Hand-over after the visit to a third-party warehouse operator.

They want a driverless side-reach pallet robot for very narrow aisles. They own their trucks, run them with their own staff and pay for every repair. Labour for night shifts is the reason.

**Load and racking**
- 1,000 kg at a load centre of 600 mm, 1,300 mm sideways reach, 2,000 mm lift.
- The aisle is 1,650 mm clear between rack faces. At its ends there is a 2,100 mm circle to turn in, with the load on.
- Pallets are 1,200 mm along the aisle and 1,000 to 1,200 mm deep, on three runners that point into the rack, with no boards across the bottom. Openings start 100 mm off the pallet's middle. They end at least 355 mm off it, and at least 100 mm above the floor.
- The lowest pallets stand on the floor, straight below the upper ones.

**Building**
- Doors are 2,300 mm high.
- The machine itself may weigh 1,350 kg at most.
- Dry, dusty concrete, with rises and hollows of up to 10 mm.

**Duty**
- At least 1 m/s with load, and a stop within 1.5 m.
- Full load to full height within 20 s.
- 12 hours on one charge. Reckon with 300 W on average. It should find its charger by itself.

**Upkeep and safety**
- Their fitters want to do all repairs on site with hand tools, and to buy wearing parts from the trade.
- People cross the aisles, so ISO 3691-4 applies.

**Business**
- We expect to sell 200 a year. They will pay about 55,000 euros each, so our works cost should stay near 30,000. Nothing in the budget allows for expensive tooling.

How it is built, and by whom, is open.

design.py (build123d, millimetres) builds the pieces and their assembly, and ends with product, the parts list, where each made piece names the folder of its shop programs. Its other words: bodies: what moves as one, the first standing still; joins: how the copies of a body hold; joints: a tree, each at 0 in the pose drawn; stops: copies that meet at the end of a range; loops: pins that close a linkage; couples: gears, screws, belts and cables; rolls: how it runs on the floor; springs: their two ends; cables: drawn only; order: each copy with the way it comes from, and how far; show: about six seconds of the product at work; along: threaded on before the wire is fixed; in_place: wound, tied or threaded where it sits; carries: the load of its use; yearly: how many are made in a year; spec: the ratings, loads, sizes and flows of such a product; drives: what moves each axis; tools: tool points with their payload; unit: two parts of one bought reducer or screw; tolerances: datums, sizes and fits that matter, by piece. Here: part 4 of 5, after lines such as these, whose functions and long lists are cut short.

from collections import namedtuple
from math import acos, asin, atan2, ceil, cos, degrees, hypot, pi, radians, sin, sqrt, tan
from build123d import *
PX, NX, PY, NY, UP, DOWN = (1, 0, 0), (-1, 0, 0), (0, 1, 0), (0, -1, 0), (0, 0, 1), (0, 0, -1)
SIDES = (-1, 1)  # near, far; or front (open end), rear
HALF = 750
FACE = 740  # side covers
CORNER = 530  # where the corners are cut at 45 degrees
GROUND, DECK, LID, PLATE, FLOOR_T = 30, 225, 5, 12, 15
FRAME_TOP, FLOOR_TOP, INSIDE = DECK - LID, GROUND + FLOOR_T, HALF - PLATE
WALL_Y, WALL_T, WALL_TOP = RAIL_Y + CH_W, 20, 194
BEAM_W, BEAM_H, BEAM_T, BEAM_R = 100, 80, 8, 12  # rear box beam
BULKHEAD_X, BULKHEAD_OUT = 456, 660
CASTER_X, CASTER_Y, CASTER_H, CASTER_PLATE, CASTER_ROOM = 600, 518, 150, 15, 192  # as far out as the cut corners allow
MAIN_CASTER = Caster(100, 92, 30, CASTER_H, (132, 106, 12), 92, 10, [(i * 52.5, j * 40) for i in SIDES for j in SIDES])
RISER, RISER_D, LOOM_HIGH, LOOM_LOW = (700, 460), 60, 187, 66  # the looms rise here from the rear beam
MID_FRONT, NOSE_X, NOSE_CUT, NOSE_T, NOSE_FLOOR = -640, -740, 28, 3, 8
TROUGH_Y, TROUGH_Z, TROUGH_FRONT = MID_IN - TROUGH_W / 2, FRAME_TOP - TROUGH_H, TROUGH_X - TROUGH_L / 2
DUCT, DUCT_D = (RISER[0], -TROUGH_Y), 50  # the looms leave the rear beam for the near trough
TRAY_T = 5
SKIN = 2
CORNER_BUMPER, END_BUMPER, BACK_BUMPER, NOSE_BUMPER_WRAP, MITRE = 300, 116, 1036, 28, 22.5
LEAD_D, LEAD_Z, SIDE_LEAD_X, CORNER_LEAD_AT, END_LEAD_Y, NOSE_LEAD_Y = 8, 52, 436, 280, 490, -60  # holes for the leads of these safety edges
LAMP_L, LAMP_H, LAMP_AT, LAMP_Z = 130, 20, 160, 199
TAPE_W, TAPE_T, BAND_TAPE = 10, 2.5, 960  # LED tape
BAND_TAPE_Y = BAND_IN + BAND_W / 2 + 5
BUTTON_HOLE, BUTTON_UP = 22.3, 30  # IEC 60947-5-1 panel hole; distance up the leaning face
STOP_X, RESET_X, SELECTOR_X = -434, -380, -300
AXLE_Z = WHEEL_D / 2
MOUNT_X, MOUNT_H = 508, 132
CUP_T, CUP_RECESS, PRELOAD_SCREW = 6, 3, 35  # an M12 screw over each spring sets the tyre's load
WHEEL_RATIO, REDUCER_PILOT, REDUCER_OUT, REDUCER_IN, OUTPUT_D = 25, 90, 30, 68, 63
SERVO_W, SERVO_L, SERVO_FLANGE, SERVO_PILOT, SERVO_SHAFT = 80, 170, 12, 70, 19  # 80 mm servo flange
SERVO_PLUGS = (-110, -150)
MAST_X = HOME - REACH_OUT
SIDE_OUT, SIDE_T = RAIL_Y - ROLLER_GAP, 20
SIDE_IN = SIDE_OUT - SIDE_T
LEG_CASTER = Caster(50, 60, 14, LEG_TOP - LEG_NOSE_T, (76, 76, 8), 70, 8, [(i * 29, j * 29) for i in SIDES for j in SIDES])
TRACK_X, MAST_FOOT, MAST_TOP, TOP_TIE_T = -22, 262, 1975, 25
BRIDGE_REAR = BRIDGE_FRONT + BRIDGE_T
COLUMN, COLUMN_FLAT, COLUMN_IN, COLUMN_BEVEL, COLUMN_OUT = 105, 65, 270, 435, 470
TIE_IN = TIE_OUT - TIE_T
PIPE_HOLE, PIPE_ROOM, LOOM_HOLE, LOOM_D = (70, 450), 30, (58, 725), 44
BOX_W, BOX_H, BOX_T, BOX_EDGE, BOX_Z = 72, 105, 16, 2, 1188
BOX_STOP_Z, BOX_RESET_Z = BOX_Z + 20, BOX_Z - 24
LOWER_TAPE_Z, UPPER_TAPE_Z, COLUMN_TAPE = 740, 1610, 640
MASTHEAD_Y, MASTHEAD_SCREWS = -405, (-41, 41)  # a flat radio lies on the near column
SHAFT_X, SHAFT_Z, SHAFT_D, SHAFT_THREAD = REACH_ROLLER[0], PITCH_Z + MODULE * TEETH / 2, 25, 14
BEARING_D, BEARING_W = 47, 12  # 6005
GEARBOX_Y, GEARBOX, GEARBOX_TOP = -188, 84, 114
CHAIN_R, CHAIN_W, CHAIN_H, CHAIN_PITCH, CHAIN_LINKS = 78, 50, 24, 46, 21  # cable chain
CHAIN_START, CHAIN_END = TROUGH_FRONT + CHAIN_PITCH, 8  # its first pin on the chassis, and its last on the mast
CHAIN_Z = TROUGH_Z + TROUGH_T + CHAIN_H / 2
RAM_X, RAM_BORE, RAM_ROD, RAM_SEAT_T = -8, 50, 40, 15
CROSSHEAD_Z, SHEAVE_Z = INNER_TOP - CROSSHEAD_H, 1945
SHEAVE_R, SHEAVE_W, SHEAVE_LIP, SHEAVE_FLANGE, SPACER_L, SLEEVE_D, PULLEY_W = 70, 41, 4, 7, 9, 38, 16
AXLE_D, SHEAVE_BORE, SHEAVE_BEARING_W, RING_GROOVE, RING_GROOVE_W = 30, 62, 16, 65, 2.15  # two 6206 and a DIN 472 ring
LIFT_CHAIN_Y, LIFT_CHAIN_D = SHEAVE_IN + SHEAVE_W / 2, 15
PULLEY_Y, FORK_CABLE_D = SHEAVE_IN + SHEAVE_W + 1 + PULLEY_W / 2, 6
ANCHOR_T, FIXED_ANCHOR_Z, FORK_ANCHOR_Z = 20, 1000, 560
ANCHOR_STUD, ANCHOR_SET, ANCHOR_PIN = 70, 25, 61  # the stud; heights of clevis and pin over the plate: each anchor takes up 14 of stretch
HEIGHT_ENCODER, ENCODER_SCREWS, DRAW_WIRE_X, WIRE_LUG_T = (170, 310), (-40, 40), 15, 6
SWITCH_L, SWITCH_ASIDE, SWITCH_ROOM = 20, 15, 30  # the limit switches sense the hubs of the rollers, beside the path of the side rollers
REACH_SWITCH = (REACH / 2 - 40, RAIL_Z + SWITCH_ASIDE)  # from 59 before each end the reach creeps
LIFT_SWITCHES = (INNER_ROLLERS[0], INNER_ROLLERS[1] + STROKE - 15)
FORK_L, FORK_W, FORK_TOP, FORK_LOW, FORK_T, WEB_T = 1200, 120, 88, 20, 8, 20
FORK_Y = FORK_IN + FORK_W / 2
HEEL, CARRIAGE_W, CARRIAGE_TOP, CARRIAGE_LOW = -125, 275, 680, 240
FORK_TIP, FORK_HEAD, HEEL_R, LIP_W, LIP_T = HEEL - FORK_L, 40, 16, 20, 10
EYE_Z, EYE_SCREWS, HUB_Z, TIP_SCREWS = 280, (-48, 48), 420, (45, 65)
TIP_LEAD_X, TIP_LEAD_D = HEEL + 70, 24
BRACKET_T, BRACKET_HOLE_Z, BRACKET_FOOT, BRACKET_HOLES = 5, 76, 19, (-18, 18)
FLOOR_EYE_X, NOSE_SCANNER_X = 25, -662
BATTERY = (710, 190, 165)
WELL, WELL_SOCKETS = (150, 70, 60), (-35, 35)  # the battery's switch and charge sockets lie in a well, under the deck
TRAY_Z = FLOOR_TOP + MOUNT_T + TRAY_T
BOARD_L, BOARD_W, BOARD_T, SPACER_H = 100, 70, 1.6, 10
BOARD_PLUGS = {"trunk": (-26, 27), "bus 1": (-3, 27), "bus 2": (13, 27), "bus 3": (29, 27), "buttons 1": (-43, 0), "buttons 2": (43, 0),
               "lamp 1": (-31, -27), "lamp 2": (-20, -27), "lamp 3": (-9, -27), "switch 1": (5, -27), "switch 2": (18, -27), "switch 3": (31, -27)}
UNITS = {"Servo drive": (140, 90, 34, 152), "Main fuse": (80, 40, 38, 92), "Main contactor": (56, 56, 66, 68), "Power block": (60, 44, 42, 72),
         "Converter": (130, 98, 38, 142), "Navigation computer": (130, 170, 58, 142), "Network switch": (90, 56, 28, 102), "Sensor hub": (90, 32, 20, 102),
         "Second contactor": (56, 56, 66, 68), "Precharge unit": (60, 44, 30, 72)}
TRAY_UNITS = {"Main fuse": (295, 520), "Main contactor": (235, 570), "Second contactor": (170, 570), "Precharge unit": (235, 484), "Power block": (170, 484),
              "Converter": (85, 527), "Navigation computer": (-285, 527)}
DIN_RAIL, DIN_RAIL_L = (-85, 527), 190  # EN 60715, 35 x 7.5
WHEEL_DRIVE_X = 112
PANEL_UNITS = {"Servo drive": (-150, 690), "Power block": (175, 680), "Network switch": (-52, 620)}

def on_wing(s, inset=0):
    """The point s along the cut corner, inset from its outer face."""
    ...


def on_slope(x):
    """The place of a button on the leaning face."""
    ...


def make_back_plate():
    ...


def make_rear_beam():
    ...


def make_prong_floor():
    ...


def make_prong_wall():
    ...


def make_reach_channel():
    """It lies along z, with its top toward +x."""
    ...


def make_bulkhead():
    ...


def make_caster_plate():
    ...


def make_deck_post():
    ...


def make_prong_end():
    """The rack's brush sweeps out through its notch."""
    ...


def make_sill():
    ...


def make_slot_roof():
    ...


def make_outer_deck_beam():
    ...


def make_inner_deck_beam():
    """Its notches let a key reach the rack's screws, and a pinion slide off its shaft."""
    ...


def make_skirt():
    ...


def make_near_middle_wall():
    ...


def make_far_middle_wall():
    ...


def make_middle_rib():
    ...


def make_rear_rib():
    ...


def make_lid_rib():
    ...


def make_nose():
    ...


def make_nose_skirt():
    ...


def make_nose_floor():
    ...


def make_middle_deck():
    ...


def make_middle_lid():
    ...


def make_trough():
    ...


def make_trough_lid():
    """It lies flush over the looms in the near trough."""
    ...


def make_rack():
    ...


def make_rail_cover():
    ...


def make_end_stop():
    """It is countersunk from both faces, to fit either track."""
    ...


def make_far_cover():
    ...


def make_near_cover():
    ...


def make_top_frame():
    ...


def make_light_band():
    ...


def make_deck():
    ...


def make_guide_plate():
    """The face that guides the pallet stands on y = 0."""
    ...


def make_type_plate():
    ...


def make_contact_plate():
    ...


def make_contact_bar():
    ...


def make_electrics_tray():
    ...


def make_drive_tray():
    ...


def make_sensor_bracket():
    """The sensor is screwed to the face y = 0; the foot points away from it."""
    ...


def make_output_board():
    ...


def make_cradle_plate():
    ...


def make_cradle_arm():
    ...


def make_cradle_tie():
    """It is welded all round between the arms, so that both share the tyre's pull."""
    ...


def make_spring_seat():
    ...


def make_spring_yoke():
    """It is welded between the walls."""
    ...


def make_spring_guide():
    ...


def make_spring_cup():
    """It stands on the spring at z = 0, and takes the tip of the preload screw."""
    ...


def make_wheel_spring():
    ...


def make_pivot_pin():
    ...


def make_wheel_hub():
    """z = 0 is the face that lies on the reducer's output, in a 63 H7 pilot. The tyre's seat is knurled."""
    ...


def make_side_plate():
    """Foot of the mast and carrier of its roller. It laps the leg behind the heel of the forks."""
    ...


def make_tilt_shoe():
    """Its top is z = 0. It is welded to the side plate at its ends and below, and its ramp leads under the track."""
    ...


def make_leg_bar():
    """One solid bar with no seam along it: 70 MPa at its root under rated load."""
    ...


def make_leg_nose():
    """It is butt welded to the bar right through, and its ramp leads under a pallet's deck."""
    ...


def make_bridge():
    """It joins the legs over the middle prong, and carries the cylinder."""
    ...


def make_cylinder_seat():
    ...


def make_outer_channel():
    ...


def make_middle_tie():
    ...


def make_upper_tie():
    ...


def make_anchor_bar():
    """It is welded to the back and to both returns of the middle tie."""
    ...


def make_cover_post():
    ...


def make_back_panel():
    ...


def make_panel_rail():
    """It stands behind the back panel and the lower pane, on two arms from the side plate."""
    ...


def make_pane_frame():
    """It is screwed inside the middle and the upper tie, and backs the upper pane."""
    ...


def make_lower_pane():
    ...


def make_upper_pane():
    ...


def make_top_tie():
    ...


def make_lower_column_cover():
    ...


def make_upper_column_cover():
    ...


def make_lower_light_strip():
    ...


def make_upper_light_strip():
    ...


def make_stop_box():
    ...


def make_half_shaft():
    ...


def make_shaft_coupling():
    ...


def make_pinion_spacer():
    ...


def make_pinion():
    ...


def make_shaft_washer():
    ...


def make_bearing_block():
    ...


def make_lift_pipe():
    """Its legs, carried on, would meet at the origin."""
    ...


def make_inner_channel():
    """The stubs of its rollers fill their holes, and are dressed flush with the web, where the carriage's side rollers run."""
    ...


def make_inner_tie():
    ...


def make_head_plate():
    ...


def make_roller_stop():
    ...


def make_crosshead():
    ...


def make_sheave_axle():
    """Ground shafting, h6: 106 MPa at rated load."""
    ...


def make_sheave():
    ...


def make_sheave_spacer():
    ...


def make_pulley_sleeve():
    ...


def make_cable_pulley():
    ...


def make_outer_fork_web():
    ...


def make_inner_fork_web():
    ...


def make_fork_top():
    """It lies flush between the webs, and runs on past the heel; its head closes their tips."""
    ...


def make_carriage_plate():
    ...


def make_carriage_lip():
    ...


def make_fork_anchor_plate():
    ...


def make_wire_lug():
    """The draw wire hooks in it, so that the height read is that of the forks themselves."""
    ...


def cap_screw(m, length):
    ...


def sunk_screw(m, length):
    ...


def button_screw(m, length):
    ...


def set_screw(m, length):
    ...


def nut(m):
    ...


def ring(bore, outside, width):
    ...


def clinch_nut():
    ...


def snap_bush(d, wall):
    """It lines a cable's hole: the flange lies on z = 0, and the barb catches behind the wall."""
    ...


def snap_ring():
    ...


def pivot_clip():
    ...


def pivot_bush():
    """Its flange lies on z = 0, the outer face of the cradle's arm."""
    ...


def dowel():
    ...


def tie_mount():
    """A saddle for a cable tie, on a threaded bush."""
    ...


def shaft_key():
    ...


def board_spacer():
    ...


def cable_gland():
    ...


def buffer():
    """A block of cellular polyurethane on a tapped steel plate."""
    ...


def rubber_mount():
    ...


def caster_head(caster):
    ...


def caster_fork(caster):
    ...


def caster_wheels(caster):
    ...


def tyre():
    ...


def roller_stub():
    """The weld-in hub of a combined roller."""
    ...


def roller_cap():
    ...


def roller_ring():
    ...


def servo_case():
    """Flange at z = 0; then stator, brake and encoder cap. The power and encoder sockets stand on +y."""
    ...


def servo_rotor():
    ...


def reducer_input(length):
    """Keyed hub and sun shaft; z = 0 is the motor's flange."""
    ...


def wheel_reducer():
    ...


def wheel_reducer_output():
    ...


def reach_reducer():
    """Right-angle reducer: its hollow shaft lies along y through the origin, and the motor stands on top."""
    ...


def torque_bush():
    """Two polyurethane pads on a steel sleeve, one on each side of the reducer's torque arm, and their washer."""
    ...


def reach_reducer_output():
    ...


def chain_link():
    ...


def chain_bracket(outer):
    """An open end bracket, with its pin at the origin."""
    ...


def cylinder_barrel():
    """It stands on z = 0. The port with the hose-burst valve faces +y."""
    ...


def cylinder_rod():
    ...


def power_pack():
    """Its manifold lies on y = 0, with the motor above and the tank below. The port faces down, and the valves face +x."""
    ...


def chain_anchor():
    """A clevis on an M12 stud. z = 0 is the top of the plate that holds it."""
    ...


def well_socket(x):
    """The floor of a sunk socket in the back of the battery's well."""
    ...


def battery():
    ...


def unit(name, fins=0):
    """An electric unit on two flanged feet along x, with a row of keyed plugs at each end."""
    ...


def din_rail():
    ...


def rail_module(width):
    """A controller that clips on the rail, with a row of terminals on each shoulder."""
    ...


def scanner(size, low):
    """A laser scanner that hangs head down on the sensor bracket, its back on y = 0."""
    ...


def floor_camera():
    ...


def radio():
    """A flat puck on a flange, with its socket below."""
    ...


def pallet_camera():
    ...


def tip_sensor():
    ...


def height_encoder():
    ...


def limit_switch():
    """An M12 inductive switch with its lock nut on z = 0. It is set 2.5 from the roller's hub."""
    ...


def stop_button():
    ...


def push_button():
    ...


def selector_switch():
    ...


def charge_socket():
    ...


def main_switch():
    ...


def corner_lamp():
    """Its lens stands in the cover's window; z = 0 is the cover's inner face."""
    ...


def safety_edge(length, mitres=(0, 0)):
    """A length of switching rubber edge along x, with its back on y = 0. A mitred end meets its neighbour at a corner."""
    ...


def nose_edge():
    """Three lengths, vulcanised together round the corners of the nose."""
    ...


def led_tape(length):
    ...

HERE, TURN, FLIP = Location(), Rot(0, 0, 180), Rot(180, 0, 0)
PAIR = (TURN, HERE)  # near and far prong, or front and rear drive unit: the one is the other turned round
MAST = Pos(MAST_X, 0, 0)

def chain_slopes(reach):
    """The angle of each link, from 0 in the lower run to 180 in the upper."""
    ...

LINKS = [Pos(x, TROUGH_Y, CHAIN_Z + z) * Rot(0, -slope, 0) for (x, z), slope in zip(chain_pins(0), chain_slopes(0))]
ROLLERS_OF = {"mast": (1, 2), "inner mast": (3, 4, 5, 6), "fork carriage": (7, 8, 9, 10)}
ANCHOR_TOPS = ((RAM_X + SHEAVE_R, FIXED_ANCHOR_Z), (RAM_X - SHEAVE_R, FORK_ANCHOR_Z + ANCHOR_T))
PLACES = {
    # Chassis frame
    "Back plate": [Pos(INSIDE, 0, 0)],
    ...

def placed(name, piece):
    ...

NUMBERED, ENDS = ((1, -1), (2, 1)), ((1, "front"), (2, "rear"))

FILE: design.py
def every(*names):
    """All copies of these pieces."""
    return [f"{name}-{k + 1}" for name in names for k in range(len(PLACES[name]))]


def share(k, parts, *names):
    """Of each piece, the copies in the kth of so many equal shares, counted from 1."""
    return [copy for name in names for n in [len(PLACES[name]) // parts] for copy in every(name)[(k - 1) * n:k * n]]


def copies(name, *numbers):
    return [f"{name}-{k}" for k in numbers]


def hubs(body):
    """The parts of its rollers that are fast to a body."""
    return copies("Roller stub", *ROLLERS_OF[body]) + copies("Roller cap", *ROLLERS_OF[body])


def place_of(copy):
    name, _, k = copy.rpartition("-")
    return PLACES[name][int(k) - 1]


def point(copy, at=(0, 0, 0)):
    """Where a point of the piece lies on that copy."""
    return [round(v, 3) for v in (place_of(copy) * Pos(*at)).position]


def axis(copy, way=1):
    """The copy's own z axis."""
    return [round(way * v, 6) + 0 for v in place_of(copy).z_axis.direction]


def joined(kind, first, others):
    """Joins one copy to several, or two lists copy by copy."""
    firsts = [first] * len(others) if isinstance(first, str) else first
    return [[a, b, kind] for a, b in zip(firsts, others)]


def hinge(name, on, copy, **more):
    """A hinge about the copy's own z axis; the body that it moves has its name."""
    return {"name": name, "type": "hinge", "on": on, "moves": name, "at": point(copy), "axis": axis(copy), **more}


def put(names, way=UP, travel=250):
    return {"put": [names] if isinstance(names, str) else names, "from": list(way), "travel": travel}


def fitted(names, travel=70, way=1):
    """Steps for copies that go in along their own z axis: screws, pins and rings."""
    ways = {}
    for copy in names:
        ways.setdefault(tuple(axis(copy, way)), []).append(copy)
    return [put(same, along, travel) for along, same in ways.items()]


def group(name, steps, way=UP, travel=250):
    """What is built aside first, and then put in as one."""
    return [{"group": name, "steps": steps}, put("@" + name, way, travel)]


def drive_unit_steps(k, s):
    """Drive unit k goes into the middle prong from below, and hangs on its pin. The chassis' weight then presses the springs, and the stop pins go in."""
    own = lambda *names: share(k, 2, *names)
    out, back = (s, 0, 0), (-s, 0, 0)
    cradle = [
        {"put": own("Cradle plate")}, put(own("Cradle arm"), UP, 150), put(own("Spring seat"), DOWN, 30), put(own("Cradle tie"), back, 40),
        *fitted(own("Pivot bush"), 20), *fitted(own("Spring guide")),
        put(own("Wheel reducer", "Wheel reducer input", "Wheel reducer output"), back, 120), *fitted(own("Reducer screw")),
        {"put": [f"Servo-{k}", f"Servo rotor-{k}"], "path": [[-s * 45, 0, 0], [0, 0, 150]]}, *fitted(share(k, 3, "Servo screw"), 30),
        *group(f"wheel {k}", [{"put": own("Wheel hub")}, put(own("Tyre"), out, 80)], out, 60), *fitted(own("Hub screw")),
        put(own("Wheel spring"), UP, 130), put(own("Spring cup"), UP, 40),
    ]
    nuts = [{"put": [copy], "path": [[0, 0, 15], [0, -point(copy)[1], 0], [0, 0, 60]]} for copy in own("Preload nut")]
    return [*fitted(own("Preload screw"), 170, -1), *nuts, *group(f"drive unit {k}", cradle, DOWN, 220),
            put(own("Pivot pin"), PY, 255), *fitted(own("Pivot clip"), 20), *fitted(own("Stop pin"), 40)]


def sensor_steps(k, sensor, way=UP, travel=200):
    """A sensor is screwed to bracket k, and the bracket then to its floor."""
    steps = [{"put": [f"Sensor bracket-{k}"]}, put(sensor, UP, 120), *fitted(share(k, 4, "Sensor screw"))]
    return [*group(f"sensor {k}", steps, way, travel), *fitted(share(k, 4, "Bracket screw"))]


def board_steps(k):
    return [*fitted(share(k, 3, "Board spacer")), *fitted([f"Output board-{k}"]), *fitted(share(k, 3, "Board screw"))]


def roller_steps(*numbers):
    """The hubs are welded in bare, as the last seams of their frame. Rings and caps go back on after coating."""
    return [step for part in ("stub", "ring", "cap") for step in fitted(copies(f"Roller {part}", *numbers), 30)]


def anchor_steps(*numbers):
    """The lock nut goes on the stud first; the chain is set by the nut below."""
    groups = [group(f"anchor {k}", [{"put": [f"Chain anchor-{k}"]}, put(f"Anchor lock nut-{k}", DOWN, 60)], UP, 70) for k in numbers]
    return [*[step for steps in groups for step in steps], *fitted(copies("Anchor nut", *numbers), 40), *fitted(copies("Cable gland", *numbers))]


def side_cover_steps(k, s, cover, fittings):
    """The cover of an outer prong is fitted out on the bench, and lowered on."""
    own = lambda *names: share(k, 2, *names)
    steps = [{"put": [cover]}, put(own("Top frame"), UP, 30), put(own("Light band"), UP, 30), put(own("Band tape"), DOWN, 20), *fitted(own("Corner lamp"), 30, -1),
             *fitted(own("Stop collar")), *fitted([f"Stop button-{k}", f"Reset button-{k}"]), *fittings, *fitted(copies("Panel nut", 3 * k - 2, 3 * k - 1, 3 * k), 50)]
    return group(f"side cover {k}", steps, UP, 200)


def deck_steps(k, s):
    """The deck slides in under the column, and drops into the light band."""
    own = lambda *names: share(k, 2, *names)
    return [{"group": f"deck {k}", "steps": [{"put": own("Deck")}, put(own("Guide plate"), UP, 30)]}, {"put": [f"@deck {k}"], "path": [[0, 0, LID + 1], [0, s * 340, 0]]}, *fitted(own("Deck screw"))]


def column_steps(k, s):
    own, out = lambda *names: share(k, 2, *names), (0, s, 0)
    lower, upper = own("Column tape")
    low = [{"put": own("Lower column cover")}, put(own("Lower light strip"), out, 20), put(lower, (0, -s, 0), 20)]
    high = [{"put": own("Upper column cover")}, put(own("Upper light strip"), out, 20), put(upper, (0, -s, 0), 20), put(own("Stop box"), out, 20), *fitted(own("Box screw")),
            *fitted([f"Stop button-{k + 2}", f"Reset button-{k + 2}"]), *fitted(copies("Panel nut", 2 * k + 5, 2 * k + 6), 50)]
    return [*group(f"lower cover {k}", low, out, 220), *group(f"upper cover {k}", high, out, 220), *fitted(own("Cover screw")), put(own("Rack brush"), UP, 30)]


def sheave_steps(k, s):
    own, out = lambda *names: share(k, 2, *names), (0, s, 0)
    rings = [put([f"Sheave bearing outer-{n}", f"Sheave bearing inner-{n}"], out, 40) for n in (2 * k - 1, 2 * k)]
    return [put(own("Sheave spacer"), out), *group(f"sheave {k}", [{"put": own("Sheave")}, *rings, put(own("Snap ring"), out, 20)], out, 80),
            *group(f"pulley {k}", [{"put": own("Pulley sleeve")}, put(own("Cable pulley"), (0, -s, 0), 30)], out, 40), *fitted(own("Axle screw"))]


def bearing_block_steps(k, s):
    own, out = lambda *names: share(k, 2, *names), (0, s, 0)
    block_steps = [{"put": own("Bearing block")}, put(own("Shaft bearing outer", "Shaft bearing inner"), out, 20)]
    return [*fitted(own("Block dowel"), 30), *group(f"bearing block {k}", block_steps, out, 100), *fitted(own("Block screw"))]


def pinion_steps(k, s):
    own, out = lambda *names: share(k, 2, *names), (0, s, 0)
    return [put(own("Pinion spacer"), out, 50), put(f"Key-{k}", UP, 20), {"put": own("Pinion"), "path": [[0, s * 130, 0], [0, 0, 200]]}, put(own("Shaft washer"), out, 20), *fitted(own("Shaft screw"))]


def chain_bends(reach):
    """The angle at each pin of the cable chain."""
    slopes = chain_slopes(reach)
    return [b - a for a, b in zip([0, *slopes], slopes)]


def swivelled(angle):
    return {f"leg caster {k}": angle for k in (1, 2)}


def reach_move(start, end, seconds):
    n, trail = ceil(abs(end - start) / (CHAIN_PITCH / 2)), swivelled(90 if end < start else 270)
    links = lambda reach: {f"chain link {k + 1}": round(now - drawn, 4) for k, (now, drawn) in enumerate(zip(chain_bends(reach)[:-1], chain_bends(0)))}
    return [{"move": {"reach": reach, **links(reach), **trail}, "seconds": seconds / n, "steady": True} for k in range(n) for reach in [start + (end - start) * (k + 1) / n]]


# ---- Cables
RED, GREY, BLUE, ORANGE = "#b3261e rubber", "#7d8288 rubber", "#2b5fa8 rubber", "#e0701a rubber"
BEND = 3.5  # radius, in diameters
TRAY_TOP = {name: TRAY_Z + UNITS[name][2] for name in TRAY_UNITS}
TERMINALS_Z = TRAY_Z + 70
DRIVE_TOP = GROUND + TRAY_T + UNITS["Servo drive"][2]


def run(d, corners, body="chassis", frame=HERE):
    """Points and headings of a cable that goes from corner to corner, and bends round each."""
    points = [(frame * Pos(*c)).position for c in corners]
    ways = [(b - a).normalized() for a, b in zip(points, points[1:])]
    stops = [(points[0], ways[0])]
    for p, a, b in zip(points[1:], ways, ways[1:]):
        cut = BEND * d * tan(radians(a.get_angle(b)) / 2)
        stops += [(p - a * cut, a), (p + b * cut, b)]
    stops.append((points[-1], ways[-1]))
    apart = [now for before, now in zip([None, *stops], stops) if before is None or (now[0] - before[0]).length > 0.5]
    return [[body, [round(v, 2) for v in p], [round(v, 4) + 0 for v in way]] for p, way in apart]


def cable(d, through, finish="black rubber"):
    return {"d": d, "finish": finish, "through": through}


def wire(d, *corners, finish="black rubber", body="chassis", frame=HERE):
    return cable(d, run(d, corners, body, frame), finish)


def lane(path, u, v):
    """The corners of one cable in a bundle that follows path. It sets out along x, u aside and v above the bundle's middle."""
    points, off = [Vector(*p) for p in path], Vector(0, u, v)
    ways = [(b - a).normalized() for a, b in zip(points, points[1:])]
    corners = [points[0] + off]
    for p, a, b in zip(points[1:], ways, ways[1:]):
        corners.append(p + off - a * off.dot(b))
        off -= (a + b) * off.dot(b)
    return [tuple(c) for c in (*corners, points[-1] + off)]


def plug(board, name, above=0):
    """A plug on an output board, in the frame of its prong or of the mast."""
    frame = (TURN, HERE, MAST)[board - 1]
    return tuple((frame.inverse() * place_of(f"Output board-{board}") * Pos(*BOARD_PLUGS[name], BOARD_T + above)).position)


def terminal(name, dx=0, dy=0):
    """A place on top of a unit on the electrics tray; the controllers have theirs on the shoulders."""
    x, y, _ = point(name + "-1")
    return x + dx, y + dy, TRAY_TOP.get(name, TERMINALS_Z)


def at_height(p, z):
    return p[0], p[1], z


def arch(a, b, z):
    """Up from a, across at the height z, and down to b."""
    return a, at_height(a, z), at_height(b, z), b


def tray_cables():
    safety, motion, board = "Safety controller", "Motion controller", plug(2, "trunk")
    first, second, precharge = "Main contactor", "Second contactor", "Precharge unit"
    return [
        wire(10, *arch(terminal("Main fuse", 10, 34), terminal(first, -4, 17), 167), finish=RED),
        wire(10, *arch(terminal(first, 18, -17), terminal(second, 10, -17), 167), finish=RED),
        wire(10, *arch(terminal(second, -14, 17), terminal("Power block", -14, 19), 167), finish=RED),
        wire(5, *arch(terminal(first, 4, -24), terminal(precharge, 14, 14), 150), finish=RED),
        wire(5, *arch(terminal(precharge, -12, 14), terminal("Power block", 2, 14), 126), finish=RED),
        wire(5, *arch(terminal("Main fuse", -10, 36), terminal("Converter", 40, 58), 140)[:2], (270, 606, 140), (150, 606, 140), at_height(terminal("Converter", 40, 58), 140), terminal("Converter", 40, 58), finish=RED),
        wire(5, *arch(terminal("Power block", -16, -24), terminal("Converter", 30, -50), 127)),
        wire(5, *arch(terminal("Converter", -40, 52), terminal(motion, 20, 41), 154), finish=RED),
        wire(5, *arch(terminal("Converter", -28, 58), terminal(safety, 30, 41), 162), finish=RED),
        wire(5, *arch(terminal("Converter", -16, 58), terminal("Navigation computer", 60, 58), 169), finish=RED),
        wire(5, *arch(terminal(safety, 15, 41), terminal(first, -20, 6), 183), finish=GREY),
        wire(5, *arch(terminal(safety, 22, 41), terminal(second, -24, -8), 177), finish=GREY),
        wire(5, *arch(terminal(motion, 22, -41), terminal(precharge, -12, -12), 154), finish=GREY),
        wire(5, *arch(terminal(safety, 37, -41), terminal(motion, 0, -41), 154), finish=GREY),
        wire(6, *arch(terminal(motion, -15, 41), terminal("Navigation computer", 77, 50), 184), finish=BLUE),
        wire(9, terminal(safety, 0, 41), at_height(terminal(safety, 0, 41), 196), (board[0] - 90, DIN_RAIL[1] + 41, 196), at_height(board, 196), board, finish=GREY),
    ]


def trunk_cables():
    """From the tray, down the far riser and along the rear beam: on to the near prong, or up into the near trough."""
    x, y = RISER
    riser = [(BULKHEAD_X - 30, y, LOOM_HIGH), (x, y, LOOM_HIGH), (x, y, LOOM_LOW)]
    across = [*riser, (x, -y, LOOM_LOW), (x, -y, LOOM_HIGH), (x - 90, -y, LOOM_HIGH)]
    trough = [*riser, (*DUCT, LOOM_LOW), (*DUCT, CHAIN_Z), (0, DUCT[1], CHAIN_Z)]
    safety, computer, block = "Safety controller", "Navigation computer", "Power block"

    def leaves(start, path, u, v):
        corners = lane(path, u, v)
        return [start, at_height(start, corners[0][2]), *corners]

    def to_battery(start, u, v, dy):
        socket_x, socket_y, z = point("Battery-1", (-BATTERY[0] / 2 - 12, dy - 42, BATTERY[2] - 25))
        return [*leaves(start, across, u, v), (socket_x + 100, socket_y, z), (socket_x, socket_y, z)]

    def to_mast(d, start, u, v, turn, aside, corners, finish):
        loom, y, z = leaves(start, trough, u, v), TROUGH_Y + aside, CHAIN_Z + 2 * CHAIN_R
        fixed = run(d, [*loom, (turn, *loom[-1][1:]), (turn, y, CHAIN_Z), (CHAIN_START - 20, y, CHAIN_Z)])
        links = [[f"chain link {k + 1}", point(link, (CHAIN_PITCH / 2, aside, 0)), [round(v, 4) for v in LINKS[k].x_axis.direction]] for k, link in enumerate(every("Cable chain link"))]
        return cable(d, fixed + links + run(d, [(CHAIN_END, y, z), (corners[0][0], y, z), *corners], "mast", MAST), finish)

    board, scanner = [tuple((TURN * Pos(*p)).position) for p in (plug(1, "trunk"), point("Safety scanner-2", (0, 16, BRACKET_HOLE_Z + 28)))]
    (block_y, block_z), (switch_y, switch_z), (drive_y, drive_z), trunk = PANEL_UNITS[block], PANEL_UNITS["Network switch"], PANEL_UNITS["Servo drive"], plug(3, "trunk")
    nose, camera = [point(name, (0, y, z)) for name, y, z in (("Safety scanner-3", 16, BRACKET_HOLE_Z + 28), ("Floor camera-1", FLOOR_EYE_X, BRACKET_HOLE_Z + 30))]
    return [
        wire(10, *to_battery(terminal("Main fuse", -8, -28), 6, 13, 6), finish=RED),
        wire(10, *to_battery(terminal(block, 14, -24), -5, 13.5, -6)),
        wire(9, *leaves(terminal(safety, 22, -41), across, -3, -11)[:-1], (428, 3 - y, 175), (428, -645, 175), (board[0], -645, 175), at_height(board, 175), board, finish=GREY),
        wire(6, *leaves(terminal(safety, 7, -41), across, 5.5, -13.5)[:-1], (438, -5.5 - y, 173.5), (438, -654, 173.5), (scanner[0] + 120, -654, 173.5), at_height(scanner, 173.5), scanner, finish=GREY),
        wire(12, *leaves(terminal(block, 0, -12), trough, 0.5, 0), (-103, DUCT[1] - 0.5, CHAIN_Z), (-103, -58, DRIVE_TOP), finish=ORANGE),
        wire(8, *leaves(terminal(safety, -8, -41), trough, -11, 4.5), (-86, DUCT[1] + 11, CHAIN_Z + 4.5), (-86, -58, DRIVE_TOP), finish=GREY),
        wire(6, *leaves(terminal(computer, 75, -58), trough, -19, 3.5), (-86, DUCT[1] + 19, CHAIN_Z + 3.5), (-86, 0, 190), at_height(camera, 190), camera, finish=BLUE),
        wire(6, *leaves(terminal(safety, -30, -41), trough, 7, -7.5), (-90, DUCT[1] - 7, CHAIN_Z - 7.5), (nose[0], DUCT[1] - 7, CHAIN_Z - 7.5), at_height(nose, CHAIN_Z - 7.5), nose, finish=GREY),
        to_mast(14, terminal(block, 14, -10), 14, 0, -148, -1.5, [(-42, TROUGH_Y - 1.5, 475), (77, block_y, 475), (77, block_y, block_z - 30)], ORANGE),
        to_mast(9, terminal(safety, -22, -41), -11, -4.5, -125, -13.5, [(-28, TROUGH_Y - 13.5, 490), (53, TROUGH_Y - 30, 490), (53, *trunk[1:]), trunk], GREY),
        to_mast(6, terminal(computer, 35, -58), -18.8, -4, -110, 9, [(-16, TROUGH_Y + 9, 505), (84, TROUGH_Y + 9, 505), (84, switch_y + 16, 505), (84, switch_y + 16, switch_z - 45)], BLUE),
        to_mast(5, terminal(safety, -37, -41), 6.5, 6.3, -98, 15, [(-16, TROUGH_Y + 15, 550), (92, TROUGH_Y + 15, 550), (92, drive_y - 25, 550), (92, drive_y - 25, drive_z - UNITS["Servo drive"][0] / 2)], GREY),
    ]


def prong_cables():
    """Lamps, buttons and switches of the outer prongs, drawn for the far one; and the battery's small leads."""
    def to_board(name, start, *corners):
        end = plug(2, name)
        return [start, *corners, (end[0], *corners[-1][1:]), at_height(end, corners[-1][2]), end]

    def button(x, name, depth):
        return to_board(name, *[tuple((on_slope(x) * Pos(0, 0, -z)).position) for z in (43, depth)])

    def from_socket(dz, end, height, finish):
        x, y, z = point("Charge socket-1", (0, 0, -44))
        bend = y - 25 + 0.9 * dz
        return wire(6, (x, y, z + dz), (x, bend, z + dz), (x, bend, height), (end[0], bend, height), at_height(end, height), end, finish=finish)

    def charge_lead(k, z, dx, finish):
        """Its loop lets the cover be lifted off."""
        stud, end = point(f"Bar screw-{k}", (0, 0, -20)), (charge[0] + dx, *charge[1:])
        return wire(7, stud, (stud[0], -704, stud[2]), (-230, -704, z), (-230, slack_y, z), (-90, slack_y, z), (end[0], slack_y, end[2]), end, finish=finish)

    lamp, bend = [on_wing(LAMP_AT, SKIN + inset) for inset in (12, 30)]
    lamps = [to_board(f"lamp {k}", (s * lamp[0], lamp[1], LAMP_Z), (s * bend[0], bend[1], LAMP_Z), (s * (bend[0] - 64), bend[1] + 64, LAMP_Z - 8 - 4 * k)) for k, s in NUMBERED]
    tape = (BAND_TAPE / 2 - 10, BAND_TAPE_Y, FRAME_TOP - TAPE_T)
    both = [*lamps, to_board("lamp 3", tape, at_height(tape, 184)), button(STOP_X, "buttons 2", 70), button(RESET_X, "buttons 1", 63)]
    scanner, safety = point("Safety scanner-2", (0, 16, BRACKET_HOLE_Z + 28)), terminal("Safety controller", -15, 41)
    switch, end_y = REACH_SWITCH, WALL_Y + SWITCH_L
    switch_socket, charge = [point("Battery-1", well_socket(x)) for x in WELL_SOCKETS]
    rocker, slack_y = point("Main switch-1", (0, 0, -24)), -645
    bus, bus_plug = tuple((TURN * Pos(*point("Battery-1", (-BATTERY[0] / 2 - 12, -8, BATTERY[2] - 25)))).position), plug(1, "bus 2")
    return [
        *[wire(4, *corners, finish=GREY, frame=side) for side in PAIR for corners in both],
        wire(4, *button(SELECTOR_X, "switch 3", 77), finish=GREY, frame=TURN),
        wire(4, *to_board("switch 1", (switch[0], end_y, switch[1]), (switch[0], end_y + 14.5, switch[1]), (switch[0] - 90, end_y + 14.5, 202)), finish=GREY),
        wire(4, *to_board("switch 2", (-switch[0], end_y, switch[1]), (-switch[0], end_y + 20, switch[1]), (-switch[0] + 90, end_y + 20, 197), (-300, end_y + 20, 197), (-200, end_y + 15, 211)), finish=GREY),
        wire(6, scanner, at_height(scanner, 186), (scanner[0], 604, 186), (safety[0] + 60, 604, 186), at_height(safety, 186), safety, finish=GREY),
        wire(5, bus, (bus[0] - 18, *bus[1:]), (bus[0] - 18, 638, bus[2]), (bus_plug[0] - 24, 638, bus[2]), at_height(bus_plug, bus[2]), bus_plug, finish=GREY, frame=TURN),
        wire(5, rocker, (rocker[0], slack_y, rocker[2]), (switch_socket[0], slack_y, switch_socket[2]), switch_socket, finish=GREY),
        charge_lead(1, 122, 5, "black rubber"),
        charge_lead(3, 141, -5, RED),
        from_socket(-4, terminal("Main fuse", 12, -22), 190, RED),
        from_socket(4, terminal("Power block", 14, 22), 183, "black rubber"),
    ]

def edge_cables():
    """From the safety edges of each outer prong to its board, and from the nose's edge to the scanner above it."""
    x, y, z = plug(2, "buttons 1")
    side = [(SIDE_LEAD_X, FACE, LEAD_Z), (SIDE_LEAD_X, 620, LEAD_Z), (SIDE_LEAD_X, 620, 90), (x, y + 5, 90), (x, y + 5, z)]
    corner, inside = [on_wing(CORNER_LEAD_AT, inset) for inset in (0, 24)]
    link = lambda i, j: [(i * HALF, j * END_LEAD_Y, LEAD_Z), (i * inside[0], j * END_LEAD_Y, LEAD_Z), (i * inside[0], j * inside[1], LEAD_Z), (i * corner[0], j * corner[1], LEAD_Z)]
    scanner, back = point("Safety scanner-3", (-4, 12, BRACKET_HOLE_Z + 28)), MID_FRONT - 8
    return [
        *[wire(4, *side, frame=frame) for frame in PAIR],
        *[wire(4, *link(i, j)) for i, j in ((-1, -1), (-1, 1), (1, -1))],  # the last is the back's
        wire(4, (NOSE_X, NOSE_LEAD_Y, LEAD_Z), (back, NOSE_LEAD_Y, LEAD_Z), (back, NOSE_LEAD_Y, 170), at_height(scanner, 170), scanner),
    ]


def bay_cables():
    """In the middle prong: from drive to drive, and from each drive to its servo."""
    def servo(d, y, socket, height, finish, end, side):
        x, top = MOUNT_X - REDUCER_IN + socket, AXLE_Z + SERVO_W / 2 + 12
        fixed = run(d, [(WHEEL_DRIVE_X + 20, y, DRIVE_TOP), (WHEEL_DRIVE_X + 20, y, 150), (190, y, 150), (190 + 5 * d, y / 3, height), (210 + 5 * d, y / 3, height)], frame=side)
        return cable(d, fixed[:-1] + run(d, [(x - BEND * d, 0, height), (x, 0, height), (x, 0, top)], f"{end} cradle", side), finish)

    return [
        *[wire(d, *arch((-x, 58, DRIVE_TOP), (x, 58, DRIVE_TOP), z), finish=finish) for d, x, z, finish in ((12, 76, 140, ORANGE), (8, 94, 156, GREY))],
        *[servo(d, y, socket, height, finish, end, side) for end, side in zip(("front", "rear"), PAIR)
          for d, y, socket, height, finish in ((9, -52, SERVO_PLUGS[0], 200, ORANGE), (6, 52, SERVO_PLUGS[1], 182, GREY))],
    ]


def on_mast(d, *corners, finish=GREY, body="mast"):
    return wire(d, *corners, finish=finish, body=body, frame=MAST)


def to_mast_board(name, x):
    """The last corners of a cable that comes along the back panel at x."""
    end = plug(3, name)
    return (x, *end[1:]), end


def mast_cables():
    """Behind the back panel, and to the power pack."""
    (drive_y, drive_z), (block_y, block_z) = PANEL_UNITS["Servo drive"], PANEL_UNITS["Power block"]
    servo_y, drive_foot, (x, z) = GEARBOX_Y + SERVO_W / 2 + 12, drive_z - UNITS["Servo drive"][0] / 2, LOOM_HOLE
    power, encoder = [SHAFT_Z + GEARBOX_TOP - socket for socket in SERVO_PLUGS]
    box_y, bus_z = SIDE_OUT + 38, plug(3, "bus 1")[2]
    return [
        on_mast(10, (68, block_y - 15, block_z - 30), (68, block_y - 15, 555), (72, drive_y, 555), (72, drive_y, drive_foot), finish=ORANGE),
        on_mast(14, (68, block_y + 22, block_z + 10), (x + 6, 300, z - 9), (x + 6, box_y, z - 9), finish=ORANGE),
        on_mast(9, (SHAFT_X, servo_y, power), (SHAFT_X, servo_y + 38, power), (86, servo_y + 24, drive_foot), finish=ORANGE),
        on_mast(6, (SHAFT_X, servo_y, encoder), (SHAFT_X, servo_y + 24, encoder), (76, servo_y + 10, drive_foot)),
        on_mast(6, (80, drive_y + 45, bus_z - 18), (80, drive_y + 75, bus_z - 18), (62, drive_y + 140, bus_z - 18), *to_mast_board("bus 1", 62)),
        on_mast(5, (BRIDGE_REAR + 58, 150, HEIGHT_ENCODER[1]), (86, 150, HEIGHT_ENCODER[1]), (86, 130, 590), (62, 60, 640), *to_mast_board("bus 2", 62)),
        on_mast(6, (x + 8, box_y, z + 4), (x + 8, 300, z + 4), (x, 140, z + 4), *to_mast_board("bus 3", x)),
        on_mast(5, (88, drive_y, drive_foot + UNITS["Servo drive"][0]), (88, drive_y, 785), (88, 200, 785), (x - 8, 260, z - 2), (x - 8, box_y, z - 2)),
    ]


def column_cables():
    """Up each column from the hole in its side plate."""
    (x, z), inside, tape_y = LOOM_HOLE, SIDE_OUT + 22, COLUMN_OUT - TAPE_T
    lower_top, upper_foot, contacts = LOWER_TAPE_Z + COLUMN_TAPE / 2 - 10, UPPER_TAPE_Z - COLUMN_TAPE / 2 + 10, COLUMN_OUT + BOX_T - 44
    switch_y, switch_z = PANEL_UNITS["Network switch"]
    found = []
    for k, s in NUMBERED:
        side = lambda *corners: [(a, s * b, c) for a, b, c in corners]
        hole = lambda dx, dz: side((x + dx, inside, 960), (x + dx, inside, z + dz), (x + dx, 300, z + dz))
        found += [
            on_mast(4, *side((0, contacts, BOX_STOP_Z), (0, 410, BOX_STOP_Z), (x, 410, BOX_STOP_Z)), *hole(0, 16), *to_mast_board(f"buttons {k}", x)),
            on_mast(4, *side((0, contacts, BOX_RESET_Z), (0, 410, BOX_RESET_Z), (x - 5, 410, BOX_RESET_Z)), *hole(-5, 12), *to_mast_board(f"buttons {k}", x - 5)),
            on_mast(4, *side((0, tape_y, lower_top), (0, 450, lower_top), (x - 10, 450, lower_top)), *hole(-10, 14), *to_mast_board(f"lamp {k}", x - 10)),
            on_mast(4, *side((0, tape_y, lower_top - 10), (0, 450, lower_top - 10), (-30, 450, lower_top - 10), (-30, 450, upper_foot), (0, 450, upper_foot), (0, tape_y, upper_foot))),
        ]
    ends = [(TRACK_X - SWITCH_ASIDE, -SIDE_IN - SWITCH_L, height) for height in LIFT_SWITCHES]
    port = (TIE_IN - 20, switch_y - 16, switch_z + 45)
    return found + [
        on_mast(6, (0, MASTHEAD_Y, MAST_TOP + TOP_TIE_T - 10), (0, MASTHEAD_Y, 1400), (x + 12, -inside, 1260), (x + 1, -inside, 960), (x + 1, -inside, z + 3), (x + 1, port[1] - 26, z + 3), at_height(port, z + 3), port, finish=BLUE),
        on_mast(4, ends[0], (ends[0][0], -inside, ends[0][2]), (x - 8, -inside, 420), (x - 8, -inside, z - 8), (x - 8, -300, z - 8), *to_mast_board("switch 1", x - 8)),
        on_mast(4, ends[1], (ends[1][0], -inside, ends[1][2]), (ends[1][0], -inside, 1100), (x - 10, -inside, 900), (x - 10, -inside, z + 2), (x - 10, -300, z + 2), *to_mast_board("switch 2", x - 10)),
    ]


def lift_cables():
    """The two leaf chains, the two cables beside them, the draw wire, and the leads of the fork tips."""
    (rear, fixed), (front, moving) = ANCHOR_TOPS
    switch_y, switch_z = PANEL_UNITS["Network switch"]

    def over(y):
        turns = [radians(a) for a in range(0, 181, 45)]
        return [["inner mast", [round(MAST_X + RAM_X + SHEAVE_R * cos(a), 2), y, round(SHEAVE_Z + SHEAVE_R * sin(a), 2)], [round(-sin(a), 4), 0, round(cos(a), 4)]] for a in turns]

    def to_carriage(y, starts, ends, finish):
        d = FORK_CABLE_D
        return cable(d, run(d, [*starts, (rear, y, 860), (rear, y, fixed + 20)], "mast", MAST) + over(y) + run(d, [(front, y, moving + 20), *ends], "fork carriage", MAST), finish)

    hub_x, hub_y, port, tip_z = HEEL + PLATE + 14, UNITS["Sensor hub"][0] / 2, (TIE_IN - 12, switch_y, switch_z + 45), FORK_TOP - FORK_T - 6
    return [
        *[cable(LIFT_CHAIN_D, [["mast", [MAST_X + rear, y, fixed + ANCHOR_PIN + 3], UP], *over(y), ["fork carriage", [MAST_X + front, y, moving + ANCHOR_PIN + 3], DOWN]], "blackened steel") for y in (-LIFT_CHAIN_Y, LIFT_CHAIN_Y)],
        to_carriage(-PULLEY_Y, [port, at_height(port, 780)], [(front, -PULLEY_Y, EYE_Z), (front - 8, -56, EYE_Z)], BLUE),
        to_carriage(PULLEY_Y, to_mast_board("switch 3", rear)[::-1], [(front, PULLEY_Y, HUB_Z + 10), (hub_x, hub_y, HUB_Z + 10)], GREY),
        cable(1, [[body, [MAST_X + DRAW_WIRE_X, HEIGHT_ENCODER[0], z], UP] for body, z in (("mast", HEIGHT_ENCODER[1] + 40), ("fork carriage", FORK_ANCHOR_Z))], "steel"),
        *[on_mast(4, (hub_x, s * hub_y, HUB_Z - 4), (TIP_LEAD_X, s * 120, HUB_Z - 4), (TIP_LEAD_X, s * FORK_Y, HUB_Z - 4), (TIP_LEAD_X, s * FORK_Y, tip_z), (FORK_TIP + 75, s * FORK_Y, tip_z), body="fork carriage") for s in SIDES],
    ]


if __name__ == "__main__":
    assembly = Compound(children=[
        *placed("Back plate", make_back_plate()),  # Back plate
        *placed("Rear beam", make_rear_beam()),  # Rear beam
        *placed("Prong floor", make_prong_floor()),  # Prong floor
        *placed("Prong wall", make_prong_wall()),  # Prong wall
        *placed("Reach channel", make_reach_channel()),  # Reach channel
        *placed("Bulkhead", make_bulkhead()),  # Bulkhead
        *placed("Caster plate", make_caster_plate()),  # Caster plate
        *placed("Deck post", make_deck_post()),  # Deck post
        *placed("Prong end", make_prong_end()),  # Prong end
        *placed("Sill", make_sill()),  # Sill
        *placed("Slot roof", make_slot_roof()),  # Slot roof
        *placed("Inner deck beam", make_inner_deck_beam()),  # Inner deck beam
        *placed("Outer deck beam", make_outer_deck_beam()),  # Outer deck beam
        *placed("Skirt", make_skirt()),  # Skirt
        *placed("Near middle wall", make_near_middle_wall()),  # Near middle wall
        *placed("Far middle wall", make_far_middle_wall()),  # Far middle wall
        *placed("Middle rib", make_middle_rib()),  # Middle rib
        *placed("Rear rib", make_rear_rib()),  # Rear rib
        *placed("Lid rib", make_lid_rib()),  # Lid rib
        *placed("Nose", make_nose()),  # Nose
        *placed("Nose skirt", make_nose_skirt()),  # Nose skirt
        *placed("Nose floor", make_nose_floor()),  # Nose floor
        *placed("Middle deck", make_middle_deck()),  # Middle deck
        *placed("Rack", make_rack()),  # Rack
        *placed("Rack screw", cap_screw(6, 30)),  # Rack screw
        *placed("Rail cover", make_rail_cover()),  # Rail cover
        *placed("Rail cover screw", sunk_screw(5, 12)),  # Rail cover screw
        *placed("End stop", make_end_stop()),  # End stop
        *placed("End stop screw", sunk_screw(6, 25)),  # End stop screw
        *placed("Buffer", buffer()),  # Buffer
        *placed("Buffer screw", sunk_screw(6, 20)),  # Buffer screw
        *placed("Lashing screw", sunk_screw(8, 12)),  # Lashing screw
        *placed("Trough", make_trough()),  # Trough
        *placed("Trough screw", sunk_screw(4, 12)),  # Trough screw
        *placed("Trough side screw", sunk_screw(4, 16)),  # Trough side screw
        *placed("Trough lid", make_trough_lid()),  # Trough lid
        *placed("Trough lid screw", sunk_screw(4, 12)),  # Trough lid screw
        *placed("Tie mount", tie_mount()),  # Tie mount
        *placed("Tie mount screw", sunk_screw(4, 16)),  # Tie mount screw
        *placed("Clinch nut", clinch_nut()),  # Clinch nut
        *placed("Duct bush", snap_bush(DUCT_D, BEAM_T)),  # Duct bush
        *placed("Riser bush", snap_bush(RISER_D, CASTER_PLATE)),  # Riser bush
        *placed("Middle lid", make_middle_lid()),  # Middle lid
        *placed("Lid screw", sunk_screw(5, 16)),  # Lid screw
        *placed("Near cover", make_near_cover()),  # Near cover
        *placed("Far cover", make_far_cover()),  # Far cover
        *placed("Top frame", make_top_frame()),  # Top frame
        *placed("Light band", make_light_band()),  # Light band
        *placed("Band tape", led_tape(BAND_TAPE)),  # Band tape
        *placed("Deck", make_deck()),  # Deck
        *placed("Deck screw", sunk_screw(5, 16)),  # Deck screw
        *placed("Guide plate", make_guide_plate()),  # Guide plate
        *placed("Side bumper", safety_edge(2 * CORNER, (MITRE, MITRE))),  # Side bumper
        *placed("Corner bumper", safety_edge(CORNER_BUMPER, (MITRE, 0))),  # Corner bumper
        *placed("End bumper", safety_edge(END_BUMPER)),  # End bumper
        *placed("Back bumper", safety_edge(BACK_BUMPER)),  # Back bumper
        *placed("Nose bumper", nose_edge()),  # Nose bumper
        *placed("Type plate", make_type_plate()),  # Type plate
        *placed("Corner lamp", corner_lamp()),  # Corner lamp
        *placed("Contact plate", make_contact_plate()),  # Contact plate
        *placed("Contact screw", sunk_screw(4, 12)),  # Contact screw
        *placed("Contact nut", nut(4)),  # Contact nut
        *placed("Contact bar", make_contact_bar()),  # Contact bar
        *placed("Bar screw", sunk_screw(5, 20)),  # Bar screw
        *placed("Bar nut", nut(5)),  # Bar nut
        *placed("Stop collar", ring(BUTTON_HOLE, 52, 1)),  # Stop collar
        *placed("Stop button", stop_button()),  # Stop button
        *placed("Reset button", push_button()),  # Reset button
        *placed("Mode selector", selector_switch()),  # Mode selector
        *placed("Charge socket", charge_socket()),  # Charge socket
        *placed("Panel nut", nut(22)),  # Panel nut
        *placed("Main switch", main_switch()),  # Main switch
        *placed("Caster head", caster_head(MAIN_CASTER)),  # Caster head
        *placed("Caster fork", caster_fork(MAIN_CASTER)),  # Caster fork
        *placed("Caster wheels", caster_wheels(MAIN_CASTER)),  # Caster wheels
        *placed("Caster screw", cap_screw(10, 25)),  # Caster screw
        *placed("Cradle plate", make_cradle_plate()),  # Cradle plate
        *placed("Cradle arm", make_cradle_arm()),  # Cradle arm
        *placed("Cradle tie", make_cradle_tie()),  # Cradle tie
        *placed("Spring seat", make_spring_seat()),  # Spring seat
        *placed("Spring yoke", make_spring_yoke()),  # Spring yoke
        *placed("Preload screw", set_screw(12, PRELOAD_SCREW)),  # Preload screw
        *placed("Preload nut", nut(12)),  # Preload nut
        *placed("Spring cup", make_spring_cup()),  # Spring cup
        *placed("Spring guide", make_spring_guide()),  # Spring guide
        *placed("Wheel spring", make_wheel_spring()),  # Wheel spring
        *placed("Pivot pin", make_pivot_pin()),  # Pivot pin
        *placed("Pivot bush", pivot_bush()),  # Pivot bush
        *placed("Pivot clip", pivot_clip()),  # Pivot clip
        *placed("Stop pin", set_screw(12, 25)),  # Stop pin
        *placed("Wheel reducer", wheel_reducer()),  # Wheel reducer
        *placed("Wheel reducer input", reducer_input(REDUCER_IN - 2.05)),  # Wheel reducer input
        *placed("Wheel reducer output", wheel_reducer_output()),  # Wheel reducer output
        *placed("Reducer screw", cap_screw(5, 20)),  # Reducer screw
        *placed("Servo", servo_case()),  # Servo
        *placed("Servo rotor", servo_rotor()),  # Servo rotor
        *placed("Servo screw", cap_screw(5, 25)),  # Servo screw
        *placed("Wheel hub", make_wheel_hub()),  # Wheel hub
        *placed("Hub screw", cap_screw(6, 25)),  # Hub screw
        *placed("Tyre", tyre()),  # Tyre
        *placed("Battery", battery()),  # Battery
        *placed("Battery screw", cap_screw(8, 16)),  # Battery screw
        *placed("Rubber mount", rubber_mount()),  # Rubber mount
        *placed("Mount nut", nut(8)),  # Mount nut
        *placed("Electrics tray", make_electrics_tray()),  # Electrics tray
        *placed("Main fuse", unit("Main fuse")),  # Main fuse
        *placed("Main contactor", unit("Main contactor")),  # Main contactor
        *placed("Second contactor", unit("Second contactor")),  # Second contactor
        *placed("Precharge unit", unit("Precharge unit")),  # Precharge unit
        *placed("Power block", unit("Power block")),  # Power block
        *placed("Converter", unit("Converter", 7)),  # Converter
        *placed("Navigation computer", unit("Navigation computer", 14)),  # Navigation computer
        *placed("Network switch", unit("Network switch")),  # Network switch
        *placed("Tray unit screw", cap_screw(4, 8)),  # Tray unit screw
        *placed("DIN rail", din_rail()),  # DIN rail
        *placed("Rail screw", cap_screw(4, 6)),  # Rail screw
        *placed("Safety controller", rail_module(90)),  # Safety controller
        *placed("Motion controller", rail_module(60)),  # Motion controller
        *placed("Drive tray", make_drive_tray()),  # Drive tray
        *placed("Drive tray screw", button_screw(5, 12)),  # Drive tray screw
        *placed("Servo drive", unit("Servo drive", 7)),  # Servo drive
        *placed("Drive screw", cap_screw(4, 8)),  # Drive screw
        *placed("Panel unit screw", cap_screw(4, 8)),  # Panel unit screw
        *placed("Output board", make_output_board()),  # Output board
        *placed("Board spacer", board_spacer()),  # Board spacer
        *placed("Board screw", cap_screw(3, 6)),  # Board screw
        *placed("Sensor bracket", make_sensor_bracket()),  # Sensor bracket
        *placed("Bracket screw", cap_screw(5, 10)),  # Bracket screw
        *placed("Sensor screw", cap_screw(5, 12)),  # Sensor screw
        *placed("Safety scanner", scanner(78, 18)),  # Safety scanner
        *placed("Floor camera", floor_camera()),  # Floor camera
        *placed("Limit switch", limit_switch()),  # Limit switch
        *placed("Cable chain foot", chain_bracket(True)),  # Cable chain foot
        *placed("Cable chain link", chain_link()),  # Cable chain link
        *placed("Cable chain head", chain_bracket(False)),  # Cable chain head
        *placed("Chain end screw", button_screw(4, 8)),  # Chain end screw
        *placed("Side plate", make_side_plate()),  # Side plate
        *placed("Tilt shoe", make_tilt_shoe()),  # Tilt shoe
        *placed("Leg bar", make_leg_bar()),  # Leg bar
        *placed("Leg nose", make_leg_nose()),  # Leg nose
        *placed("Bridge", make_bridge()),  # Bridge
        *placed("Cylinder seat", make_cylinder_seat()),  # Cylinder seat
        *placed("Outer channel", make_outer_channel()),  # Outer channel
        *placed("Middle tie", make_middle_tie()),  # Middle tie
        *placed("Upper tie", make_upper_tie()),  # Upper tie
        *placed("Anchor bar", make_anchor_bar()),  # Anchor bar
        *placed("Panel rail", make_panel_rail()),  # Panel rail
        *placed("Cover post", make_cover_post()),  # Cover post
        *placed("Roller stub", roller_stub()),  # Roller stub
        *placed("Roller ring", roller_ring()),  # Roller ring
        *placed("Roller cap", roller_cap()),  # Roller cap
        *placed("Leg caster head", caster_head(LEG_CASTER)),  # Leg caster head
        *placed("Leg caster fork", caster_fork(LEG_CASTER)),  # Leg caster fork
        *placed("Leg caster wheels", caster_wheels(LEG_CASTER)),  # Leg caster wheels
        *placed("Leg caster screw", sunk_screw(8, 22)),  # Leg caster screw
        *placed("Loom bush", snap_bush(LOOM_D, SIDE_T)),  # Loom bush
        *placed("Half shaft", make_half_shaft()),  # Half shaft
        *placed("Key", shaft_key()),  # Key
        *placed("Shaft coupling", make_shaft_coupling()),  # Shaft coupling
        *placed("Coupling screw", set_screw(8, 12)),  # Coupling screw
        *placed("Bearing block", make_bearing_block()),  # Bearing block
        *placed("Block screw", cap_screw(8, 45)),  # Block screw
        *placed("Block dowel", dowel()),  # Block dowel
        *placed("Shaft bearing outer", ring(32.6, BEARING_D, BEARING_W)),  # Shaft bearing outer
        *placed("Shaft bearing inner", ring(SHAFT_D, 32, BEARING_W)),  # Shaft bearing inner
        *placed("Pinion spacer", make_pinion_spacer()),  # Pinion spacer
        *placed("Pinion", make_pinion()),  # Pinion
        *placed("Shaft washer", make_shaft_washer()),  # Shaft washer
        *placed("Shaft screw", cap_screw(8, 16)),  # Shaft screw
        *placed("Reach reducer", reach_reducer()),  # Reach reducer
        *placed("Reach reducer input", reducer_input(GEARBOX_TOP - 36.05)),  # Reach reducer input
        *placed("Reach reducer output", reach_reducer_output()),  # Reach reducer output
        *placed("Torque bush", torque_bush()),  # Torque bush
        *placed("Gearbox screw", cap_screw(10, 55)),  # Gearbox screw
        *placed("Cylinder", cylinder_barrel()),  # Cylinder
        *placed("Cylinder rod", cylinder_rod()),  # Cylinder rod
        *placed("Cylinder screw", cap_screw(10, 30)),  # Cylinder screw
        *placed("Power pack", power_pack()),  # Power pack
        *placed("Pack screw", cap_screw(8, 25)),  # Pack screw
        *placed("Lift pipe", make_lift_pipe()),  # Lift pipe
        *placed("Height encoder", height_encoder()),  # Height encoder
        *placed("Encoder screw", cap_screw(4, 10)),  # Encoder screw
        *placed("Chain anchor", chain_anchor()),  # Chain anchor
        *placed("Anchor nut", nut(12)),  # Anchor nut
        *placed("Anchor lock nut", nut(12)),  # Anchor lock nut
        *placed("Cable gland", cable_gland()),  # Cable gland
        *placed("Inner channel", make_inner_channel()),  # Inner channel
        *placed("Inner tie", make_inner_tie()),  # Inner tie
        *placed("Head plate", make_head_plate()),  # Head plate
        *placed("Roller stop", make_roller_stop()),  # Roller stop
        *placed("Crosshead", make_crosshead()),  # Crosshead
        *placed("Head screw", sunk_screw(10, 40)),  # Head screw
        *placed("Rod screw", set_screw(8, 20)),  # Rod screw
        *placed("Sheave axle", make_sheave_axle()),  # Sheave axle
        *placed("Sheave spacer", make_sheave_spacer()),  # Sheave spacer
        *placed("Sheave", make_sheave()),  # Sheave
        *placed("Sheave bearing outer", ring(40.9, SHEAVE_BORE, SHEAVE_BEARING_W)),  # Sheave bearing outer
        *placed("Sheave bearing inner", ring(AXLE_D, 40.3, SHEAVE_BEARING_W)),  # Sheave bearing inner
        *placed("Snap ring", snap_ring()),  # Snap ring
        *placed("Pulley sleeve", make_pulley_sleeve()),  # Pulley sleeve
        *placed("Cable pulley", make_cable_pulley()),  # Cable pulley
        *placed("Axle screw", cap_screw(10, 25)),  # Axle screw
        *placed("Outer fork web", make_outer_fork_web()),  # Outer fork web
        *placed("Inner fork web", make_inner_fork_web()),  # Inner fork web
        *placed("Fork top", make_fork_top()),  # Fork top
        *placed("Carriage plate", make_carriage_plate()),  # Carriage plate
        *placed("Carriage lip", make_carriage_lip()),  # Carriage lip
        *placed("Fork anchor plate", make_fork_anchor_plate()),  # Fork anchor plate
        *placed("Wire lug", make_wire_lug()),  # Wire lug
        *placed("Fork bush", snap_bush(TIP_LEAD_D, WEB_T)),  # Fork bush
        *placed("Tip sensor", tip_sensor()),  # Tip sensor
        *placed("Tip screw", sunk_screw(4, 16)),  # Tip screw
        *placed("Pallet camera", pallet_camera()),  # Pallet camera
        *placed("Camera screw", sunk_screw(4, 20)),  # Camera screw
        *placed("Sensor hub", unit("Sensor hub")),  # Sensor hub
        *placed("Sensor hub screw", cap_screw(4, 8)),  # Sensor hub screw
        *placed("Top tie", make_top_tie()),  # Top tie
        *placed("Top tie screw", cap_screw(8, 40)),  # Top tie screw
        *placed("Radio", radio()),  # Radio
        *placed("Masthead screw", cap_screw(4, 10)),  # Masthead screw
        *placed("Back panel", make_back_panel()),  # Back panel
        *placed("Panel screw", button_screw(5, 12)),  # Panel screw
        *placed("Pane frame", make_pane_frame()),  # Pane frame
        *placed("Frame screw", button_screw(5, 12)),  # Frame screw
        *placed("Lower pane", make_lower_pane()),  # Lower pane
        *placed("Upper pane", make_upper_pane()),  # Upper pane
        *placed("Pane screw", button_screw(5, 12)),  # Pane screw
        *placed("Lower column cover", make_lower_column_cover()),  # Lower column cover
        *placed("Upper column cover", make_upper_column_cover()),  # Upper column cover
        *placed("Cover screw", button_screw(5, 8)),  # Cover screw
        *placed("Lower light strip", make_lower_light_strip()),  # Lower light strip
        *placed("Upper light strip", make_upper_light_strip()),  # Upper light strip
        *placed("Column tape", led_tape(COLUMN_TAPE)),  # Column tape
        *placed("Stop box", make_stop_box()),  # Stop box
        *placed("Box screw", button_screw(4, 10)),  # Box screw
